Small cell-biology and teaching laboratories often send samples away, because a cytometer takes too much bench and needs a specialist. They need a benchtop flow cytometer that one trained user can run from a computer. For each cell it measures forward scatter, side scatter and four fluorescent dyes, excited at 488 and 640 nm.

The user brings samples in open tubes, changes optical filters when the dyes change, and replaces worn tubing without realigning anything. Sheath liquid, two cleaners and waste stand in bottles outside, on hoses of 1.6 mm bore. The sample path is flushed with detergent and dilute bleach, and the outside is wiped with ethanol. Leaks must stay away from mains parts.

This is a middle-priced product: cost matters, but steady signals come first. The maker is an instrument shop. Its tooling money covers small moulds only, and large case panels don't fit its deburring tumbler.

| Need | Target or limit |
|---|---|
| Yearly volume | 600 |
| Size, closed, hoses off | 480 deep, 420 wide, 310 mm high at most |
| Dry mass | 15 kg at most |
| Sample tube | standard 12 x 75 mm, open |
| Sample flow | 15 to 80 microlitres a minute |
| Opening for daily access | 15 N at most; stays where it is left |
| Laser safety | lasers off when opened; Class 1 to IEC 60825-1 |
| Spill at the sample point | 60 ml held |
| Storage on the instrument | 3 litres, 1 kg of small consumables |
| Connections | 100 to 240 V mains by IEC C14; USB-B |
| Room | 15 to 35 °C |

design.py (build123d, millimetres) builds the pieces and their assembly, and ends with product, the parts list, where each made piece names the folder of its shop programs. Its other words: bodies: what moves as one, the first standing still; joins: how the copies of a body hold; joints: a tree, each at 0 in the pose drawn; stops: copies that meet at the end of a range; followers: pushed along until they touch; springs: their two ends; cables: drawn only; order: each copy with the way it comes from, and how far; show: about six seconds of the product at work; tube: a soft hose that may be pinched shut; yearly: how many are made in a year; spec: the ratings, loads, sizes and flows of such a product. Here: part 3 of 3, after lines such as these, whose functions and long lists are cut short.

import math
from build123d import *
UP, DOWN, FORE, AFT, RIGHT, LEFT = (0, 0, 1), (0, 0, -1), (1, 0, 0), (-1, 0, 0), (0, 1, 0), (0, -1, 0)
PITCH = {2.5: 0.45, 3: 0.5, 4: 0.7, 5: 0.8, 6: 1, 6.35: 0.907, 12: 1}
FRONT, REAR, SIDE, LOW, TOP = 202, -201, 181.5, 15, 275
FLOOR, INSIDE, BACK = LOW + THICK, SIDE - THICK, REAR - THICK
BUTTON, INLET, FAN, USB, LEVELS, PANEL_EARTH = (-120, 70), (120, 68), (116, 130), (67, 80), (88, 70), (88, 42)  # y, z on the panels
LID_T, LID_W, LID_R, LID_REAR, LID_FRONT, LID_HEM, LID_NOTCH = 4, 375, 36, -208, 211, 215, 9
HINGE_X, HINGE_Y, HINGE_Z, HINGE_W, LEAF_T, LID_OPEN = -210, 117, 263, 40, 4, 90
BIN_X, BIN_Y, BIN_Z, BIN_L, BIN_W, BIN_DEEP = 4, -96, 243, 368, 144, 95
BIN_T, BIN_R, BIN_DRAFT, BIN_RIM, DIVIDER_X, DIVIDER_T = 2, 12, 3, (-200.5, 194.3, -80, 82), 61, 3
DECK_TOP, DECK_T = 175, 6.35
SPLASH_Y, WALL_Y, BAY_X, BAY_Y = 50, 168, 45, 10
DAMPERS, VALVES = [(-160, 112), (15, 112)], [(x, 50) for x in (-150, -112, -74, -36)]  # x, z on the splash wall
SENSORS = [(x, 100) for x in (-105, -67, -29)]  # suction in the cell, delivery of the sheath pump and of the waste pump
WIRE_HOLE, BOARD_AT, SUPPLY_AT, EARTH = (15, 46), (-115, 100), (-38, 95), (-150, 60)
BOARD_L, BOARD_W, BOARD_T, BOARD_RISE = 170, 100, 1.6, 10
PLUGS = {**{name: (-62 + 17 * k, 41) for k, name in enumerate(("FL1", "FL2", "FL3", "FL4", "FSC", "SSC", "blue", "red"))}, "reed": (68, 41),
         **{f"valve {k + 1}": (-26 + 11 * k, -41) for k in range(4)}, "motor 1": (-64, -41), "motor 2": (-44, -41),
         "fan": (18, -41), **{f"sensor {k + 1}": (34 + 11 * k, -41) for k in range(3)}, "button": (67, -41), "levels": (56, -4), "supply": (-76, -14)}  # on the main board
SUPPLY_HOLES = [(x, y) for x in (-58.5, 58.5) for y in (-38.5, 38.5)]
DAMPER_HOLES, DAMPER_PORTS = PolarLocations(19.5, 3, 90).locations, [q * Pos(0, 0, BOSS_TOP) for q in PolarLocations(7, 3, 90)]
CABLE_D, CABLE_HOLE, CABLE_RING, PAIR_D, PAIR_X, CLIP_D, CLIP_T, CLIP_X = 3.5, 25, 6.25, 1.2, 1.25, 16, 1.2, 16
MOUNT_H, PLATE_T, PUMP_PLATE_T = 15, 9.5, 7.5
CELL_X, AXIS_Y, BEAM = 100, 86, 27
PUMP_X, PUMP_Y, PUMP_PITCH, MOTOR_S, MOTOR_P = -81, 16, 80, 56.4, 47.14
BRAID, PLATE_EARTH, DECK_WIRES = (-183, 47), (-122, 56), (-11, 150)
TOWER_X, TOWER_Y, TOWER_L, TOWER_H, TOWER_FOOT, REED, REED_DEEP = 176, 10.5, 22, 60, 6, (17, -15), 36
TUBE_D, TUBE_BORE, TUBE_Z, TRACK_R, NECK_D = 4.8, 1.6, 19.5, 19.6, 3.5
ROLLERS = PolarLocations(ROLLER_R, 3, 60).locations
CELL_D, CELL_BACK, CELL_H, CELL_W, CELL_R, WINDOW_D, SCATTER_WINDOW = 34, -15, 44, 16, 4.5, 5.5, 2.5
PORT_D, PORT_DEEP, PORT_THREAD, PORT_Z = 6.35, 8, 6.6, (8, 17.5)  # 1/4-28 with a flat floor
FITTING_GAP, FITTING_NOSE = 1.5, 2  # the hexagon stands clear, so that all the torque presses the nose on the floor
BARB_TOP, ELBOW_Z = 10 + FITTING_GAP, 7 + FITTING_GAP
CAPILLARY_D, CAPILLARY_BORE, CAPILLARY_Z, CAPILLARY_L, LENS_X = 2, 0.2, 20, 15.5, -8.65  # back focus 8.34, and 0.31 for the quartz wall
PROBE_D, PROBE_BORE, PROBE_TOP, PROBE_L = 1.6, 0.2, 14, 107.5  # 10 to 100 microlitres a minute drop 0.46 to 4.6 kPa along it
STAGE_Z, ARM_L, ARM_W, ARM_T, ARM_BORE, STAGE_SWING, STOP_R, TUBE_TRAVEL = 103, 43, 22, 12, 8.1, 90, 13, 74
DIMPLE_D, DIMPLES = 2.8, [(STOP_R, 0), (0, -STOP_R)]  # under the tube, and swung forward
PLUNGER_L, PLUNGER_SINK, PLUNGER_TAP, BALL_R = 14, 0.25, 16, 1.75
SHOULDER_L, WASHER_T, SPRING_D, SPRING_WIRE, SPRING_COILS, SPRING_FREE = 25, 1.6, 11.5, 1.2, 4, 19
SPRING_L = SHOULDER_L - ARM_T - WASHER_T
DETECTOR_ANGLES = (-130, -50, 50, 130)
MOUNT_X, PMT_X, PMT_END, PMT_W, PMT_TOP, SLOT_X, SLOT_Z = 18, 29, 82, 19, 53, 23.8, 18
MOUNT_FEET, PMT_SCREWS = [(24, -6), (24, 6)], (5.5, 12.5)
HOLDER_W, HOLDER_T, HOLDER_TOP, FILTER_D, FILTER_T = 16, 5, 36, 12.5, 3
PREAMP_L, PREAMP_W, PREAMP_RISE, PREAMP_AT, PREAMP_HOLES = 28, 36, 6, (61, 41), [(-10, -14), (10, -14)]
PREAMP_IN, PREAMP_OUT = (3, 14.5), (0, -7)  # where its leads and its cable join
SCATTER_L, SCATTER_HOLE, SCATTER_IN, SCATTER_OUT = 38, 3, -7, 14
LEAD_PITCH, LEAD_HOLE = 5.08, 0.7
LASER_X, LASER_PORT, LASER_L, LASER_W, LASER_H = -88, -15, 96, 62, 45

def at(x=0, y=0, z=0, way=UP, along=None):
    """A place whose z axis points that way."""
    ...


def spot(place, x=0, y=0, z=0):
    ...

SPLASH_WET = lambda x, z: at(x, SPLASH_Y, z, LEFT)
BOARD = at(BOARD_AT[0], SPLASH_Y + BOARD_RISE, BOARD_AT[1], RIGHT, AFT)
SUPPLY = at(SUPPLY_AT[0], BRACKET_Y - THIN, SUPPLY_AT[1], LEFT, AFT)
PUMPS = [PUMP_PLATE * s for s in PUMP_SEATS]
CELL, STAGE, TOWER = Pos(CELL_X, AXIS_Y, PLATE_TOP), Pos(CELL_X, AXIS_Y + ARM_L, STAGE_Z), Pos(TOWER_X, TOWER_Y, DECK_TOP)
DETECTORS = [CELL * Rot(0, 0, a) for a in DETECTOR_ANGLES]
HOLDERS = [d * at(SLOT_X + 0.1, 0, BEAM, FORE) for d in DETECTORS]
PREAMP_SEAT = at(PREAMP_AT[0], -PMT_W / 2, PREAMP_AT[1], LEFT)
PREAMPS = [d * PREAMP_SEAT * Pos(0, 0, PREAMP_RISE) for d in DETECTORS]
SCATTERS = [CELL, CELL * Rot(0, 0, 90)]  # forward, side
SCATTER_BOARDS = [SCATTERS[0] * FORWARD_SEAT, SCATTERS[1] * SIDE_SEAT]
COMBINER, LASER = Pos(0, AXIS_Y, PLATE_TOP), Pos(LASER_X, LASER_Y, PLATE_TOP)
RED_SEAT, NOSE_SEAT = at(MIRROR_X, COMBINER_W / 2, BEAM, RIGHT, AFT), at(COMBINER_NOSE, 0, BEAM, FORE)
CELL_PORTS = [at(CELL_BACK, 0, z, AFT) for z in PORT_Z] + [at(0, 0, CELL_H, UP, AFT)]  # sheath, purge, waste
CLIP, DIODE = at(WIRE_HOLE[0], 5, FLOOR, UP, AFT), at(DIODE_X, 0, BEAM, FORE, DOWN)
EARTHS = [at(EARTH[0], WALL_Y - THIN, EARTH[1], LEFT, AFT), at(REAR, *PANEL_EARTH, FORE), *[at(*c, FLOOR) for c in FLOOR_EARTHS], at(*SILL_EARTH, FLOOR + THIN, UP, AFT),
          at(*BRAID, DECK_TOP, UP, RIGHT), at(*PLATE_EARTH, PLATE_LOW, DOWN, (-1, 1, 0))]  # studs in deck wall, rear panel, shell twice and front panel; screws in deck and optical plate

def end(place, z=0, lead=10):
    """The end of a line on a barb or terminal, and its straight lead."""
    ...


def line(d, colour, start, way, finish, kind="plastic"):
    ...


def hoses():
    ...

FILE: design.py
def wiring():
    plug = lambda name, x=0: end(BOARD * Pos(*PLUGS[name]) * Pos(x, 0), BOARD_T, 18)
    bundle = lambda a, r, *passes: [spot(q * Rot(0, 0, a), r, 0, z) for q, heights in passes for z in heights]
    down = lambda k, r=CABLE_RING: bundle(45 * k, r, (at(*DECK_WIRES, DECK_TOP, DOWN), (-5, 0, 8)), (at(DECK_WIRES[0], 138, 155, LEFT), (0, 14)),
                                          (at(DECK_WIRES[0] - 10, 102, 122, LEFT), [0]))  # they hang in a loop below their plugs
    gutter = lambda k: [(70, 160 + 4 * k, 186), (20, 160 + 4 * k, 188)]
    across = lambda k: bundle(36 * k, CABLE_RING, (CLIP * at(0, 0, CLIP_D / 2 + CLIP_T, LEFT), (-9, -4, 4, 9)),
                              (at(WIRE_HOLE[0], SPLASH_Y, WIRE_HOLE[1], RIGHT, AFT), (-8, 12))) + [(-20, 92, 52)]
    terminal = lambda k: end(SUPPLY * at(74.3, 9.5 * k - 40.75, 18.5, FORE), 0, 14)
    tab = lambda y, z: end(at(BACK, INLET[0] + y, INLET[1] + z, FORE), 32, 12)
    tags = [end(q * at(18.3, 0, 2, FORE), 0, 5) for q in EARTHS]
    preamp = [end(q * Pos(*PREAMP_OUT), BOARD_T, 12) for q in PREAMPS]
    scatter = [end(q * Pos(SCATTER_OUT, 0), BOARD_T, 10) for q in SCATTER_BOARDS]
    unit = lambda c, z: end(SPLASH_WET(*c), z + 4, 6)
    signal = {"FL1": (preamp[0], [(20, 45, 200), (12, 44, 183), (0, 100, 182)]), "FL2": (preamp[1], [(95, -6, 215), (50, 16, 192), (22, 44, 182), (5, 100, 182)]),
              "FL3": (preamp[2], [(176, 130, 215), (160, 163, 200), *gutter(0)]), "FL4": (preamp[3], [(90, 160, 222), *gutter(1)]),
              "FSC": (scatter[0], [(176, 112, 208), (168, 166, 206), *gutter(2)]), "SSC": (scatter[1], [(100, 158, 250), (92, 170, 205), *gutter(3)]),
              "blue": (end(LASER * at(-LASER_L / 2 - 48, 0, BEAM, AFT), 0, 5), [(-190, 104, 200), (-176, 115, 183), (-60, 128, 182)]),
              "red": (end(COMBINER * RED_SEAT * at(0, 0, 28, FORE) * Rot(0, 180, 0), 10, 10), [(32, 140, 212), (15, 161, 200)])}
    cables = [line(CABLE_D, "grey", start, way + down(k), plug(name)) for k, (name, (start, way)) in enumerate(signal.items())]
    for q, r in zip(DETECTORS, PREAMPS):  # signal, gain
        for k, colour in enumerate(("black", "white", "blue", "red")):
            start, finish = q * Pos(78 - 2 * k, 2 - 2 * k, PMT_TOP), r * Pos(*PREAMP_IN) * at(3.75 - 2.5 * k, 0, 0, DOWN)
            cables.append(line(1.5, colour, end(start, 0, 8), [spot(q, 74 - 3 * k, -5, 67 - k)], end(finish, 0, 3)))
    for s in (-1, 1):
        x, lead = s * PAIR_X, s * LEAD_PITCH / 2
        cables.append(line(0.8, "black", end(SCATTERS[1] * DIODE * Pos(lead, 0), 13.5, 3), [spot(SCATTERS[1], 59, 10 * s, 42), spot(SCATTERS[1], 40, 10 * s, 54)],
                           end(SCATTER_BOARDS[1] * Pos(SCATTER_IN + lead, 0), BOARD_T, 4)))
        cables.append(line(PAIR_D, "black", end(TOWER * at(REED[0] + x, REED[1], TOWER_H - 30 + x / 2, AFT), 0, 16),
                           [(140, 8 + x, 182), (60, 28 + x, 180), (30, 70 + x, 180)] + down(0, x), plug("reed", x)))
    low = {**{f"valve {k + 1}": (unit(c, 42), [(c[0] + 25, -16, 36), (4, -14, 28)]) for k, c in enumerate(VALVES)},
           **{f"sensor {k + 1}": (unit(c, 20), [(-20, -4 - 4 * k, 70), (8, -16, 34)]) for k, c in enumerate(SENSORS)},
           "button": (end(at(FRONT, *BUTTON, AFT), 33), [(40, -40, 40)]),
           **{f"motor {k + 1}": (end(q * at(0, 0, -PUMP_PLATE_T - 33, FORE), MOTOR_S / 2 + 0.5, 5), [spot(q, 36, 0, -56), (-30 + 20 * k, -4, 112), (10, -20, 44)]) for k, q in enumerate(PUMPS)}}
    cables += [line(CABLE_D, "black", start, way + across(k), plug(name)) for k, (name, (start, way)) in enumerate(low.items())]
    return cables + [line(3, "black", end(at(REAR + 12, FAN[0], FAN[1] - 30, DOWN), 0, 2), [(-187, 100, 96), (-165, 92, 80)], plug("fan")),
                     line(3, "grey", end(at(BACK, *LEVELS, FORE), 16, 8), [], plug("levels")),
                     line(2.5, "red", terminal(5), [(-132, 120, 90), (-48, 92, 86)], plug("supply", -2)), line(2.5, "black", terminal(4), [(-132, 120, 95)], plug("supply", 2)),  # plus is pin 1
                     line(2.5, "brown", tab(7, -15.5), [], tab(4, 10.5)), line(2.5, "brown", tab(4, 17.5), [], terminal(0)),  # through fuse and switch
                     line(2.5, "blue", tab(-7, -15.5), [], tab(-4, 10.5)), line(2.5, "blue", tab(-4, 17.5), [], terminal(1)),
                     line(2.5, "green", tab(0, -11.5), [(-149, 120, 48), (-158, 122, 36), (-186, 122, 36)], tags[1]), line(2.5, "green", tags[1], [(-186, 124, 31), (-180, 152, 44)], tags[0]),
                     line(2.5, "green", tags[0], [(-172, 152, 72), (-150, 146, 76)], terminal(2)), line(2.5, "green", tags[0], [(-172, 150, 44), (-120, 116, 28)], tags[2]),
                     line(2.5, "green", tags[3], [(159, -100, 34)], tags[4]), line(3, "grey", tags[5], [(-180, 88, 181), (-160, 88, 183)], tags[6])]

# ---------------------------------------------------------------- product
def made(name, material, finish, **more):
    return {name: {"folder": name.lower().replace(" ", "_"), "material": material, "finish": finish, **more}}


def unit(name, material, finish, grams, *threads, **more):
    return {"bought": name, "material": material, "finish": finish, "grams": grams, **({"threads": list(threads)} if threads else {}), **more}


def thread(d, place, z0, z1, male=False, pitch=None):
    return {"male": male, "d": d, "pitch": pitch or PITCH[d], "from": spot(place, z=z0), "to": spot(place, z=z1)}


def each(name, *numbers):
    """Copies 1 to n, or first to last."""
    return [f"{name}-{k}" for k in range(numbers[0] if len(numbers) > 1 else 1, numbers[-1] + 1)]


def joined(how, copies, hosts):
    """Equal shares of the copies, each joined to its host."""
    hosts = [hosts] if isinstance(hosts, str) else hosts
    return [[c, hosts[k * len(hosts) // len(copies)], how] for k, c in enumerate(copies)]


def put(copies, way=None, travel=60):
    return {"put": [copies] if isinstance(copies, str) else copies, **({"from": way, "travel": travel} if way else {})}


def group(name, way, travel, *steps):
    return [{"group": name, "steps": list(steps)}, put("@" + name, way, travel)]


def joint(name, kind, place, axis, span=None, on="frame", **more):
    return {"name": name, "type": kind, "on": on, "moves": name, "at": place, "axis": axis, **({"range": span} if span else {}), **more}


def earth_steps(n, way):
    return [put(f"Toothed washer-{n}", way, 12), put(f"Earth tag-{n}", way, 12), put(f"Stud nut-{n}" if n < 6 else f"Earth screw-{n - 5}", way, 12)]


def pump_steps(k):
    n, out = k + 1, FORE if k else AFT
    rollers, pins = each("Roller", 3 * k + 1, 3 * n), each("Roller pin", 3 * k + 1, 3 * n)
    sides = [tuple((PUMPS[k] * r).position - PUMPS[k].position) for r in ROLLERS]
    return [put([f"Motor-{n}", f"Motor shaft-{n}"], DOWN), put(each("Motor screw", 4 * k + 1, 4 * n), DOWN), put(f"Pump housing-{n}", UP),
            put(each("Housing screw", 2 * k + 1, 2 * n), UP),
            *group(f"rotor {n}", UP, 60, put(f"Rotor-{n}"), *[put(r, s, 30) for r, s in zip(rollers, sides)], put(pins, UP)), put(f"Set screw-{n}", out, 40)]


def closing_steps(n):
    return [put([f"Pump tube-{n}", *each("Tube connector", 2 * n - 1, 2 * n)], UP, 100), put(f"Pump cover-{n}", UP),
            put([f"Bearing outer ring-{n}", f"Bearing inner ring-{n}"], UP), put(each("Pump screw", 2 * n - 1, 2 * n), UP, 100)]


def detector_steps(k):
    n, pair = k + 1, lambda name: each(name, 2 * k + 1, 2 * k + 2)
    way = lambda v: spot(Rot(0, 0, DETECTOR_ANGLES[k]), *v)
    return group(f"detector {n}", UP, 80, put(f"Detector mount-{n}"), put(f"Collection lens-{n}", way(AFT)), put(f"Photomultiplier-{n}", way(FORE)),
                 put(pair("Photomultiplier screw"), way(AFT)), put(pair("Preamp standoff"), way(LEFT)), put(f"Preamp board-{n}", way(LEFT)),
                 put(pair("Preamp screw"), way(LEFT)))


O = Location()
SHEET, PLATE, STEEL, BLACK = "aluminium 5052-H32", "aluminium 6061-T6", "stainless steel", "black anodised aluminium"
WHITE, GREY, CLEAR = "#e8e9e7 paint", "#9a9ca3 plastic", "#f0f0ea plastic"
STANDARD = {"CLINCH M3": ("Inlet nut", "Wall nut"), "CLINCH M4": ("Shell nut", "Floor nut", "Hinge nut", "Deck nut", "Bracket nut"), "CLINCH M5": ("Side nut",), "CLINCH M6": ("Foot nut",),
            "ISO7380 M3x5": ("Supply screw",), "ISO7380 M3x8": ("Cover screw",), "ISO7380 M4x8": ("Floor screw",),
            "ISO7380 M4x10": ("Rear screw", "Pad screw", "Hinge screw", "Bracket screw"), "ISO7380 M4x14": ("Fan screw",), "ISO10511 M4": ("Fan nut",),
            "ISO7380 M5x8": ("Keyhole screw",), "ISO7380 M5x10": ("Side screw",), "ISO7380 M6x16": ("Foot screw",), "ISO10642 M3x10": ("Inlet screw",), "ISO4032 M4": ("Stud nut",), "STUD M4x10": ("Stud",),
            "ISO4762 M2.5x12": ("Beam tube screw",), "ISO4762 M3x5": ("Preamp screw",), "ISO4762 M3x6": ("Board screw", "Scatter board screw"),
            "ISO4762 M3x8": ("Valve screw", "Housing screw"), "ISO4762 M3x10": ("Cell screw", "Combiner screw", "Red laser screw", "Scatter screw"),
            "ISO4762 M3x12": ("Damper screw", "Photomultiplier screw"), "ISO4762 M3x16": ("Detector screw",), "ISO4762 M3x20": ("Shroud screw",),
            "ISO4762 M4x8": ("Earth screw",), "ISO4762 M4x14": ("Post screw",),
            "ISO4762 M4x12": ("Deck screw", "Interlock screw", "Laser screw", "Mount screw", "Motor screw"), "ISO4026 M3x4": ("Set screw",),
            "ISO2338 3x16": ("Roller pin",), "ISO2338 5x20": ("Stop pin",), "INSERT M4x6": ("Pad insert",), "STANDOFF M3x10": ("Board standoff", "Bin peg"),
            "ISO7089 M3": ("Cell washer",), "ISO7089 M4": ("Clip washer", "Interlock washer"), "ISO7089 M8": ("Stage washer",),
            "MAGNET 12x4": ("Magnet",), "BEARING 684": ("Bearing outer ring", "Bearing inner ring")}
HINGE = "torque hinge 40 x 80, 1.5 N m, with a stop at 90 degrees"  # two hold 1.6 times the level lid, and 3 times from 60 degrees up
MOTOR = "hybrid stepper motor, frame 56.4 x 41, D shaft 6.35, 2 A a phase, 0.55 N m"
PUSH, BLOWER = "panel push button 16 mm, momentary, flush, 3 A", "axial fan 60 x 60 x 25, 24 V, 38 m3/h"
ELEMENT, LATCH = "pump tube element 1.6 x 1.6 with barbed connectors", "latching panel coupling, polypropylene and EPDM, barb 1.6"
BLUE = "laser module 488 nm 20 mW with driver and D-sub lead, 5 V 8 W"
SMALL_LENS = unit("singlet lens 6 mm, plano-convex, f 10 mm, glass", "glass", "clear glass", 0.14)
PLUNGER = "ball plunger M6 x 14, slot, stainless steel, 7 to 14 N"
FITTING = thread(PORT_D, O, FITTING_GAP, FITTING_NOSE - PORT_DEEP, True)
DAMPER_THREADS = [thread(PORT_D, q, 0, -PORT_THREAD) for q in DAMPER_PORTS]
BARB = unit("fitting 1/4-28 flat bottom, barb 1.6", "ETFE", CLEAR, 1, FITTING)
LID_CORNER = (LID_FRONT - 2, 2 - LID_W / 2, LID_HEM + LID_NOTCH)
SHELL_STUDS = ["Stud-3", "Stud-4", "Stud-6", "Stud-7"]
ARM_GRIP = (CELL_X, AXIS_Y - 12, STAGE_Z - 4)
OUTLET = spot(CELL, -8, 0, CELL_H + ELBOW_Z)

product = {
    "name": "Benchtop flow cytometer",
    "yearly": 600,
    "pieces": {
        **made("Shell", SHEET, WHITE), **made("Front panel", SHEET, WHITE), **made("Rear panel", SHEET, WHITE), **made("Sample bay", SHEET, WHITE),
        **made("Lid", "ABS", "#8c0c22 paint"), **made("Hinge pad", "ABS", "white plastic"), **made("Bin", "PP", CLEAR), **made("Divider", "PP", CLEAR),
        **made("Splash wall", SHEET, "aluminium"), **made("Deck wall", SHEET, "aluminium"), **made("Deck", PLATE, "aluminium"),
        **made("Supply bracket", SHEET, "aluminium"), **made("Drip tray", "PP", CLEAR),
        **made("Interlock post", "ABS", "black plastic"), **made("Pump plate", PLATE, "aluminium"),
        **made("Pump housing", "PBT-GF30", GREY), **made("Pump cover", "PBT-GF30", GREY), **made("Rotor", PLATE, "aluminium"),
        **made("Roller", "acetal (POM)", "white plastic"), **made("Damper cap", "PP", CLEAR),
        **made("Damper body", "PP", CLEAR, threads=DAMPER_THREADS), **made("Damper ring", SHEET, "aluminium"),
        **made("Diaphragm", "silicone", "white rubber"), **made("Capillary", "quartz glass", "clear"),
        **made("Flow cell", "PEEK", "black plastic", threads=[thread(PORT_D, q, 0, -PORT_THREAD) for q in CELL_PORTS]),
        **made("Probe body", "PEEK", "#b9a889 plastic", threads=[thread(12, O, -1.5, 2 - PLATE_T, True)]), **made("Probe", "stainless steel 316", STEEL),
        **made("Probe sleeve", "stainless steel 316", STEEL), **made("Light cover", "acetal (POM)", "black plastic"),
        **made("Stage post", PLATE, BLACK), **made("Stage arm", "acetal (POM)", "black plastic"), **made("Stage spring", "stainless steel 304", STEEL),
        **made("Optical plate", PLATE, "aluminium", threads=[thread(12, Pos(CELL_X, AXIS_Y), 0, PLATE_T)]),
        **made("Combiner", PLATE, "aluminium"), **made("Shroud", PLATE, BLACK), **made("Beam tube", PLATE, BLACK), **made("Detector mount", PLATE, BLACK),
        **made("Filter holder", "ABS", "black plastic"), **made("Forward scatter housing", PLATE, BLACK), **made("Side scatter housing", PLATE, BLACK),
        **made("Main board", "FR4", "green"), **made("Preamp board", "FR4", "green"), **made("Scatter board", "FR4", "blue"),
        **{name: {"bought": size, **({"finish": STEEL} if size.startswith("ISO") else {})} for size, names in STANDARD.items() for name in names},
        "Pump screw": unit("pan head screw M3 x 40, cross recess, DIN 7985", "stainless steel 304", STEEL, 2.5, thread(3, O, 0, -40, True)),
        "Beam stop": {"bought": "ISO2338 2x16", "finish": "blackened steel"},
        "O-ring": {"bought": "ORING 7x1.5", "material": "rubber EPDM"},
        "Foot": unit("screw-on rubber bumper 37 x 15, hole for M6", "rubber", "black rubber", 23),
        "Fixed leaf": unit(HINGE, "zinc", "black paint", 45), "Moving leaf": unit(HINGE, "zinc", "black paint", 50),
        "Button body": unit(PUSH, "stainless steel 304", STEEL, 14, thread(16, O, 0, -15, True, 1)), "Power button": unit(PUSH, "stainless steel 304", STEEL, 2),
        "Button nut": unit("panel nut M16 x 1", "brass", "nickel", 2, thread(16, O, 0, 3, pitch=1)),
        "Coupling": unit(LATCH, "PP", "white plastic", 5, thread(12, O, 0, -13, True)), "Coupling nut": unit("panel nut M12 x 1", "brass", "nickel", 2, thread(12, O, 0, 3)),
        "Mains inlet": unit("IEC appliance inlet with switch and fuse, C14, 10 A, screwed", "PA6", "black plastic", 30),
        "Inlet boot": unit("insulating boot 27 x 47 x 45 for a switched inlet", "rubber", "black rubber", 9),
        "Level socket": unit("panel socket M8, 3 poles, 30 V, for the bottles' level switches", "brass", "nickel", 5, thread(8, O, 0, -10, True, 0.5)),
        "Socket nut": unit("panel nut M8 x 0.5", "brass", "nickel", 1, thread(8, O, 0, 2.5, pitch=0.5)),
        "Fan frame": unit(BLOWER, "PBT-GF30", "black plastic", 38), "Fan rotor": unit(BLOWER, "PBT-GF30", "dark grey plastic", 26),
        "Power supply": unit("enclosed power supply 24 V 150 W, 6.5 A, 159 x 97 x 30", "aluminium", "aluminium", 480, *[thread(3, Pos(*c), 0, 3) for c in SUPPLY_HOLES]),
        "Toothed washer": unit("serrated lock washer M4, DIN 6798 A", "stainless steel 304", STEEL, 0.2),
        "Earth tag": unit("earth lug M4, tinned copper, crimped on 1.5 to 2.5 mm2", "copper", "tin", 0.8),
        "Valve": unit("rocker solenoid valve 3/2, 24 V 2 W, PEEK and EPDM, barbs 1.6", "PEEK", "black plastic", 45),
        "Pressure sensor": unit("flow-through pressure sensor -7 to 7 kPa, proof 150 kPa, 5 V", "PEI", "black plastic", 8),  # zeroed on each tube while the pumps stand
        "Delivery sensor": unit("flow-through pressure sensor 0 to 200 kPa, 5 V", "PEI", "black plastic", 8),  # over 50 kPa both pumps stop
        "Sheath filter": unit("capsule filter 0.22 um, Luer lock", "PP", CLEAR, 12),
        "Inlet adapter": unit("male Luer lock, barb 1.6", "PP", CLEAR, 0.5),
        "Outlet adapter": unit("female Luer lock, barb 1.6", "PP", CLEAR, 0.4),
        "Cable clip": unit("nylon P-clip 16 mm, 10 wide, M4, black", "PA6", "black plastic", 1),
        "Cable grommet": unit("split sealing grommet for ten cables, IP54, 25 mm hole, 6.35 mm panel", "rubber", "black rubber", 6),
        "Filter clip": unit("spring clip 25 mm", "stainless spring steel 301", STEEL, 5, flexible=True),
        "Wall grommet": unit("rubber grommet for a 25 mm hole, 25 x 19, 2 mm panel", "rubber", "black rubber", 3),
        "Deck grommet": unit("rubber grommet for an 8 mm hole, 8 x 5, 6.35 mm panel", "rubber", "black rubber", 0.6),
        "Bulkhead union": unit("bulkhead union 1/4-28, barbs 1.6", "PVDF", "white plastic", 1, thread(PORT_D, O, 0, -9, True)),
        "Cell barb": BARB, "Damper barb": BARB, "Damper plug": unit("plug 1/4-28 flat bottom", "ETFE", CLEAR, 1, FITTING),
        "Cell elbow": unit("swivel elbow 1/4-28 flat bottom, barb 1.6", "ETFE", CLEAR, 1, FITTING),
        "Rubber mount": unit("rubber buffer mount 15 x 15 M4, stud 10 mm and tapped hole", "zinc steel", "black", 8, thread(4, O, 0, -10, True), thread(4, O, MOUNT_H, MOUNT_H - 4)),
        "Mount washer": unit("large or penny washer ISO7093 M4, 12 x 1, zinc steel", "zinc steel", "zinc steel", 0.8),
        "Reed switch": unit("reed switch with two contacts in a sleeve 6 x 25, 1 A, closes within 15 mm of its magnet", "ABS", "black plastic", 2),
        "Stage pivot": unit("shoulder screw 8 x 25, M6, ISO 7379, A4", "stainless steel 316", STEEL, 17, thread(6, O, -2.6, -11, True)),
        "Detent body": unit(PLUNGER, "stainless steel 303", STEEL, 2.4, thread(6, O, -PLUNGER_L, 0, True)), "Detent ball": unit(PLUNGER, "hardened steel", STEEL, 0.2),
        "Sample tube": unit("test tube 12 x 75", "PS", "clear", 2, prop=True),
        "Motor": unit(MOTOR, "laminated steel", "black paint", 444), "Motor shaft": unit(MOTOR, "stainless steel 303", "ground steel", 6),
        "Pump tube": unit(ELEMENT, "silicone", "white rubber", 2, tube=TUBE_D), "Tube connector": unit(ELEMENT, "PP", "#77797f plastic", 1),
        "Focusing lens": SMALL_LENS, "Scatter lens": SMALL_LENS,
        "Collection lens": unit("singlet lens 12 mm, plano-convex, f 20 mm, glass", "glass", "clear glass", 0.7),
        "Beam shaper": unit("cylinder lens 6 mm, plano-concave, f -50 mm", "glass", "clear glass", 0.14),
        "Dichroic": unit("dichroic plate 31 x 19 x 2, passes 488 nm, reflects 640 nm", "glass", "clear glass", 3),
        "Optical filter": unit("interference filter 12.5 x 3 (533/30, 585/40, 670 LP, 675/25)", "glass", "clear glass", 1),  # one of each
        "Scatter filter": unit("interference filter 8 x 2, 488/10", "glass", "clear glass", 0.3),
        "Blue laser": unit(BLUE, "aluminium", "aluminium", 420),
        "Laser plug": unit(BLUE, "ABS", "#7d84a3 plastic", 20),
        "Red laser": unit("laser diode module 640 nm 12 mW with driver, 5 V 0.5 W", "aluminium", BLACK, 35),
        "Photomultiplier": unit("photomultiplier module 19 x 53 x 51 with its high-voltage supply, 5 V 0.1 W", "aluminium", "aluminium", 110,
                                *[thread(3, q, 0, -7) for q in [at(PMT_X, 0, z, AFT) for z in PMT_SCREWS] + [PREAMP_SEAT * Pos(*c) for c in PREAMP_HOLES]]),
        "Preamp standoff": unit("brass pillar M3, 6 high, with a stud of 6", "brass", "brass", 1.4, thread(3, O, 0, -6, True), thread(3, O, PREAMP_RISE, 1.5)),
        "Photodiode": unit("silicon photodiode TO-5", "steel", "nickel", 1),
    },
    "bodies": {
        "frame": [],
        "lid": ["Lid-1", "Magnet-1", *each("Hinge pad", 2), *each("Pad insert", 4), *each("Pad screw", 4), *each("Moving leaf", 2)],
        "stage": ["Stage arm-1", "Stage washer-1"], "detent": ["Detent ball-1"], "tube": ["Sample tube-1"], "bin": ["Bin-1", *each("Divider", 2)], "fan": ["Fan rotor-1"], "button": ["Power button-1"],
        **{name: [f"Motor shaft-{n}", f"Rotor-{n}", f"Set screw-{n}", f"Bearing inner ring-{n}", *each("Roller pin", 3 * n - 2, 3 * n)] for n, name in ((1, "sheath pump"), (2, "waste pump"))},
        **{f"roller {n}": [f"Roller-{n}"] for n in range(1, 7)},
        **{f"filter {n}": [f"Filter holder-{n}", f"Optical filter-{n}"] for n in range(1, 5)},
    },
    "joins": [
        # nuts, studs, standoffs and the peg are self-clinching: the sheet flows into their undercut
        *joined("press", each("Shell nut", 4) + each("Foot nut", 2) + SHELL_STUDS + ["Bin peg-1"], "Shell-1"),
        *joined("press", each("Foot nut", 3, 4) + each("Floor nut", 7, 8) + each("Deck nut", 4, 6) + ["Stud-1"], "Deck wall-1"),
        *joined("press", each("Floor nut", 2) + each("Deck nut", 2) + each("Wall nut", 20) + each("Board standoff", 6), "Splash wall-1"),
        *joined("press", each("Floor nut", 3, 4) + ["Deck nut-3"], "Sample bay-1"), *joined("press", each("Bracket nut", 2), "Supply bracket-1"),
        *joined("press", each("Floor nut", 5, 6) + each("Side nut", 2) + ["Stud-5"], "Front panel-1"),
        *joined("press", each("Inlet nut", 2) + each("Hinge nut", 4) + ["Stud-2"], "Rear panel-1"),
        *joined("glue", each("Hinge pad", 2), "Lid-1"),  # ABS to ABS, with solvent cement
        ["Magnet-1", "Lid-1", "glue"],  # two-part epoxy, on roughened and degreased faces
        *joined("press", each("Pad insert", 4), each("Hinge pad", 2)),  # knurled, and melted in
        *joined("weld", each("Divider", 2), "Bin-1"),  # hot-air welded
        *joined("press", each("Roller pin", 6), each("Rotor", 2)), *joined("glue", each("Bearing outer ring", 2), each("Pump cover", 2)),
        *joined("glue", each("Set screw", 2), each("Rotor", 2)), *joined("glue", each("Motor screw", 8), "Pump plate-1"),  # thread lock
        *joined("glue", each("Mount screw", 9), each("Rubber mount", 9)), *joined("glue", ["Stage pivot-1", "Detent body-1"], "Stage post-1"),  # thread lock
        *joined("glue", each("Supply screw", 4), "Power supply-1"),  # thread lock
        ["Drip tray-1", "Shell-1", "rests"], ["Inlet boot-1", "Mains inlet-1", "press"], ["Cable grommet-1", "Deck-1", "press"],
        *joined("press", ["Inlet adapter-1", "Outlet adapter-1"], "Sheath filter-1"),  # tapers, wedged by half a turn of their locks
        ["Probe sleeve-1", "Probe-1", "weld"],  # by laser, all round the sleeve's lower end
        ["Probe sleeve-1", "Probe body-1", "glue"], ["Beam shaper-1", "Beam tube-1", "glue"],
        ["Stop pin-1", "Stage post-1", "press"], ["Probe-1", "Probe body-1", "press"], ["Filter clip-1", "Sheath filter-1", "clamp"],
        ["Reed switch-1", "Interlock post-1", "glue"], ["Photodiode-1", "Scatter board-1", "solder"], ["Dichroic-1", "Combiner-1", "glue"],
        *joined("glue", ["Capillary-1", "Focusing lens-1"], "Flow cell-1"), *joined("glue", each("Collection lens", 4), each("Detector mount", 4)),
        *joined("glue", each("Optical filter", 4), each("Filter holder", 4)),
        *joined("glue", ["Scatter lens-1", "Scatter filter-1", "Photodiode-1", "Beam stop-1"], "Forward scatter housing-1"),
        *joined("glue", ["Scatter lens-2", "Scatter filter-2", "Photodiode-2"], "Side scatter housing-1"),
    ],
    "joints": [
        joint("lid", "hinge", (HINGE_X, 0, HINGE_Z), LEFT, [0, LID_OPEN], holds_by=["Fixed leaf-1", "Moving leaf-1"]),  # both hinges hold
        joint("stage", "hinge", spot(STAGE), UP, [0, STAGE_SWING], holds_by=["Stage post-1", "Stage arm-1"]),
        joint("detent", "slide", spot(STAGE, *DIMPLES[0]), UP, [0, 0.9]),
        joint("tube", "slide", (CELL_X, AXIS_Y, STAGE_Z), DOWN, [0, TUBE_TRAVEL], after={"stage": STAGE_SWING}, comes_out=True, holds_by="hand"),
        joint("bin", "slide", (BIN_X, BIN_Y, BIN_Z), UP, [0, 130], after={"lid": LID_OPEN}, comes_out=True, holds_by="hand"),
        *[joint(f"filter {k + 1}", "slide", spot(q), UP, [0, 40], after={"lid": LID_OPEN}, comes_out=True, holds_by="hand") for k, q in enumerate(HOLDERS)],
        joint("sheath pump", "hinge", spot(PUMPS[0]), UP), joint("waste pump", "hinge", spot(PUMPS[1]), UP),
        *[joint(f"roller {3 * k + n + 1}", "hinge", spot(PUMPS[k] * r, z=TUBE_Z), UP, on=name) for k, name in enumerate(("sheath pump", "waste pump")) for n, r in enumerate(ROLLERS)],
        joint("fan", "hinge", (REAR, *FAN), FORE), joint("button", "slide", (FRONT, *BUTTON), AFT, [0, 2.5]),
    ],
    "stops": [{"joint": "lid", "at": 0, "between": ["Lid-1", "Shell-1"]}, {"joint": "lid", "at": LID_OPEN, "between": ["Moving leaf-1", "Fixed leaf-1"]},
              *[{"joint": "stage", "at": a, "between": ["Stage arm-1", "Stop pin-1"]} for a in (0, STAGE_SWING)]],
    "followers": [{"joint": "detent", "between": ["Detent ball-1", "Stage arm-1"], "toward": -1}],
    "springs": [{"copy": "Stage spring-1", "from": ["frame", spot(STAGE, z=-SHOULDER_L)], "to": ["stage", spot(STAGE, z=SPRING_L - SHOULDER_L)]}],
    "cables": hoses() + wiring(),
    "order": [
        put("Shell-1"), put(each("Shell nut", 4), FORE, 20), put(each("Foot nut", 2), UP, 20), put(SHELL_STUDS, DOWN, 20), put("Bin peg-1", AFT, 20),
        *earth_steps(3, UP), *earth_steps(4, UP), put(["Filter clip-1", "Cable clip-1"], UP), put("Clip washer-1", UP), put(each("Stud nut", 6, 7), UP),
        put("Sheath filter-1", UP), put("Inlet adapter-1", AFT, 20), put("Outlet adapter-1", FORE, 20),
        *group("splash wall", UP, 260, put("Splash wall-1"), put(each("Floor nut", 2), UP, 10), put(each("Deck nut", 2), DOWN, 20), put(each("Wall nut", 20), RIGHT),
               put(each("Board standoff", 6), LEFT), put("Wall grommet-1", LEFT), put(each("Valve", 4) + ["Pressure sensor-1"] + each("Delivery sensor", 2) + each("Damper cap", 2), LEFT),
               put(each("Diaphragm", 2), LEFT), put(each("Damper body", 2), LEFT), put(each("Damper ring", 2), LEFT),
               put(each("Valve screw", 14) + each("Damper screw", 6) + each("Damper barb", 5) + ["Damper plug-1"], LEFT),
               put("Main board-1", RIGHT), put(each("Board screw", 6), RIGHT)),
        *group("deck wall", FORE, 420, put("Deck wall-1"), put(each("Foot nut", 3, 4) + each("Floor nut", 7, 8), UP, 20), put(each("Deck nut", 4, 6), DOWN, 20), put("Stud-1", RIGHT),
               *earth_steps(1, LEFT)),
        put(each("Floor screw", 7, 8) + each("Foot", 4), DOWN), put(each("Foot screw", 4), DOWN),
        {"group": "sample bay", "steps": [put("Sample bay-1"), put(each("Floor nut", 3, 4), UP, 20), put("Deck nut-3", DOWN, 20)]},
        {"put": ["@sample bay"], "path": [(0, -30, 0), (0, 0, 260)]},
        put(each("Floor screw", 4), DOWN),
        *group("deck", UP, 200, put("Deck-1"), put([*each("Deck grommet", 4), "Cable grommet-1", *each("Bulkhead union", 3), *each("Rubber mount", 9)], UP), *earth_steps(6, UP),
               put("Interlock post-1", UP), put(each("Interlock washer", 2), UP, 80), put([*each("Interlock screw", 2), "Reed switch-1"], UP, 80),
               *group("post", DOWN, 60, put("Stage post-1"), put(["Stop pin-1", "Detent body-1", "Detent ball-1"], DOWN)), put(each("Post screw", 2), UP)),
        put(each("Deck screw", 6), UP, 120),
        *group("pumps", UP, 140, put("Pump plate-1"), *pump_steps(0), *pump_steps(1)),
        *group("optics", UP, 180, put("Optical plate-1"), *earth_steps(7, DOWN),
               *group("cell", UP, 60, put("Flow cell-1"), put("Capillary-1", UP), put(["Focusing lens-1", *each("Cell barb", 2)], AFT)),
               *group("probe", DOWN, 60, put("Probe body-1"), *group("needle", DOWN, 120, put("Probe-1"), put("Probe sleeve-1", DOWN, 120)), put("O-ring-1", UP)),  # centres the cell
               put(each("Cell washer", 2), UP), put(each("Cell screw", 2), UP), put(["Blue laser-1", "Laser plug-1"], UP), put(each("Laser screw", 4), UP),
               *group("combiner", UP, 80, put("Combiner-1"), put("Dichroic-1", UP), put("Shroud-1", UP), put(each("Shroud screw", 2), DOWN), put("Red laser-1", RIGHT),
                      put(each("Red laser screw", 2), RIGHT), *group("beam tube", FORE, 60, put("Beam tube-1"), put("Beam shaper-1", AFT)), put(each("Beam tube screw", 2), FORE)),
               put(each("Combiner screw", 4), UP),
               *group("forward scatter", UP, 80, put("Forward scatter housing-1"), put("Scatter lens-1", AFT), put("Beam stop-1", RIGHT), put("Scatter filter-1", FORE),
                      put("Photodiode-1", FORE), put("Scatter board-1", FORE), put("Scatter board screw-1", FORE)),
               *group("side scatter", UP, 80, put("Side scatter housing-1"), put("Scatter lens-2", LEFT), put("Scatter filter-2", RIGHT), put("Photodiode-2", RIGHT),
                      put("Scatter board-2", UP), put("Scatter board screw-2", UP)),
               put(each("Scatter screw", 4), UP, 80), *[step for k in range(4) for step in detector_steps(k)], put(each("Detector screw", 8), DOWN),
               put("Light cover-1", UP), put(["Cover screw-1", *each("Keyhole screw", 2)], UP), put("Cell elbow-1", UP)),
        put(each("Mount washer", 9), UP, 100), put(each("Mount screw", 9), UP, 100), *closing_steps(1), *closing_steps(2),
        *group("front", FORE, 80, put("Front panel-1"), put(each("Floor nut", 5, 6), UP, 20), put("Side nut-1", RIGHT, 20), put("Side nut-2", LEFT, 20),
               put("Stud-5", DOWN, 20), *earth_steps(5, UP), put(["Button body-1", "Power button-1"], FORE), put("Button nut-1", AFT)),
        put("Side screw-1", LEFT), put("Side screw-2", RIGHT), put(each("Floor screw", 5, 6), DOWN),
        {"put": ["Drip tray-1"], "path": [(0, 0, 12), (0, 10, 0), (180, 0, 0)]}, {"put": ["Sample tube-1"], "path": [(0, 0, -TUBE_TRAVEL), (150, 0, 0)]},
        *[{"put": [name], "path": [(0, 0, -40), (0, -20, 0), (180, 0, 0)]} for name in ("Stage arm-1", "Stage washer-1", "Stage spring-1", "Stage pivot-1")],
        {"group": "supply", "steps": [put("Supply bracket-1"), put(each("Bracket nut", 2), UP, 20), put("Power supply-1", LEFT), put(each("Supply screw", 4), RIGHT)]},
        {"put": ["@supply"], "path": [(0, 0, 6), (0, -10, 0), (-260, 0, 0)]}, put(each("Bracket screw", 2), DOWN),
        *group("rear", AFT, 80, put("Rear panel-1"), put(each("Inlet nut", 2) + each("Hinge nut", 4), FORE), put(each("Coupling", 4) + ["Mains inlet-1", "Level socket-1"], AFT),
               put(each("Coupling nut", 4) + ["Socket nut-1", "Inlet boot-1"], FORE), put(each("Inlet screw", 2), AFT), put(["Fan frame-1", "Fan rotor-1"], FORE), put(each("Fan screw", 4), AFT),
               *[{"put": each("Fan nut", n, n + 1), "path": [(8, 0, 0), (0, y, 0)]} for n, y in ((1, -20), (3, 20))], put("Stud-2", AFT), *earth_steps(2, FORE)),
        put(each("Rear screw", 4), AFT),
        *[step for k, a in enumerate(DETECTOR_ANGLES) for step in group(f"filter {k + 1}", UP, 80, put(f"Filter holder-{k + 1}"), put(f"Optical filter-{k + 1}", spot(Rot(0, 0, a), 1)))],
        *group("bin", UP, 140, put("Bin-1"), put(each("Divider", 2), UP, 110)),
        *group("lid", UP, 80, put("Lid-1"), put(each("Hinge pad", 2), DOWN), put(each("Pad insert", 4), DOWN), put("Magnet-1", AFT, 20),
               put(["Fixed leaf-1", "Moving leaf-1"], DOWN), put(["Fixed leaf-2", "Moving leaf-2"], DOWN), put(each("Pad screw", 4), DOWN)),
        put(each("Hinge screw", 4), AFT),
    ],
    "show": [{"move": {"stage": STAGE_SWING}, "seconds": 0.5}, {"move": {"tube": TUBE_TRAVEL}, "seconds": 0.5}, {"move": {"tube": 0}, "seconds": 0.5},
             {"move": {"stage": 0}, "seconds": 0.5}, {"move": {"lid": LID_OPEN}, "seconds": 1.2},
             {"move": {"sheath pump": 720, "waste pump": -750, "fan": 2160}, "seconds": 2, "steady": True}, {"move": {"lid": 0}, "seconds": 1}],
    "spec": {
        "size": [429, LID_W, TOP + LID_T], "grams": 13000, "volts": 230, "watts": 70,
        "mates": [["Probe body-1", "12x75 hole"], ["Flow cell-1", "1/4-28 port"], ["Sheath filter-1", "luer female lock"], ["Pump plate-1", "NEMA 23"]],
        "wetted": ["Probe-1", "Probe sleeve-1", "Probe body-1", "O-ring-1", "Flow cell-1", "Capillary-1", "Damper body-1", "Diaphragm-1", "Pump tube-1",
                   "Tube connector-1", "Valve-1", "Pressure sensor-1", "Delivery sensor-1", "Sheath filter-1", "Inlet adapter-1", "Coupling-1", "Bulkhead union-1", "Cell barb-1"],
        "meets": ["water", "ethanol", "bleach"], "range_c": [15, 35], "bar": 0.5,
        "flows": [{"of": "water", "bar": 0.5, "in": start, "out": OUTLET, "bore": CAPILLARY_BORE}
                  for start in (spot(CELL, z=PROBE_TOP - PROBE_L + 1), spot(CELL * CELL_PORTS[0], z=8))],
        "acts": [
            {"act": "plug in a bottle line", "mate": "latching coupling insert", "grip": "Coupling-1", "hold": "Shell-1",
             "by": ["bought latch"], "curve": [[0, 0], [8, 20], [10, 6]], "source": "usual for such a latch"},
            {"act": "key press", "joint": "button", "from": 0, "to": 2.5, "grip": "Power button-1", "at": (FRONT + 2.3, *BUTTON), "hold": "Shell-1",
             "by": ["bought switch spring"], "curve": [[0, 2], [2, 4], [2.5, 5]], "source": "usual for such a switch"},
            {"act": "swing the stage aside", "joint": "stage", "from": 0, "to": STAGE_SWING, "grip": "Stage arm-1", "at": ARM_GRIP, "hold": "Sample tube-1",
             "by": ["Stage spring-1", ["Stage post-1", "Stage arm-1"], "bought ball plunger"],
             "curve": [[0, 4.4], [2, 4.8], [7, 2], [STAGE_SWING - 7, 2], [STAGE_SWING, 0]], "source": "worked"},
            {"act": "tube from hole", "joint": "tube", "from": 0, "to": TUBE_TRAVEL, "grip": "Sample tube-1", "at": (CELL_X, AXIS_Y, STAGE_Z + 35), "hold": "Shell-1",
             "by": [], "curve": [[0, -0.02], [TUBE_TRAVEL, -0.02]], "source": "worked"},
            {"act": "raise the lid", "joint": "lid", "from": 0, "to": LID_OPEN, "grip": "Lid-1", "at": LID_CORNER, "hold": "Shell-1",
             "by": [["Fixed leaf-1", "Moving leaf-1"], "bought friction hinges"], "curve": [[0, 11.7], [45, 10.2], [LID_OPEN, 7]], "source": "worked"},
            {"act": "pull an optical filter", "joint": "filter 1", "from": 0, "to": 40, "grip": "Filter holder-1", "at": spot(HOLDERS[0], 0, HOLDER_TOP - 4, HOLDER_T / 2),
             "hold": "Shell-1", "by": [], "curve": [[0, 0.04], [40, 0.04]], "source": "worked"},
            {"act": "lift out the bin", "joint": "bin", "from": 0, "to": 130, "grip": "Divider-2", "at": (BIN_X + DIVIDER_X, BIN_Y, BIN_Z - 18), "hold": "Shell-1",
             "by": [], "curve": [[0, 3.2], [130, 3.2]], "source": "worked"},
            {"act": "luer lock", "mate": "luer male lock", "grip": "Inlet adapter-1", "hold": "Sheath filter-1",
             "by": ["taper"], "curve": [[0, 0], [140, 10], [180, 80]], "source": "usual for a Luer lock"},
            {"act": "lower the lid", "joint": "lid", "from": LID_OPEN, "to": 0, "grip": "Lid-1", "at": LID_CORNER, "hold": "Shell-1",
             "by": [["Fixed leaf-1", "Moving leaf-1"], "bought friction hinges"], "curve": [[LID_OPEN, 7], [45, 4], [0, 2.6]], "source": "worked"},
        ],
    },
}
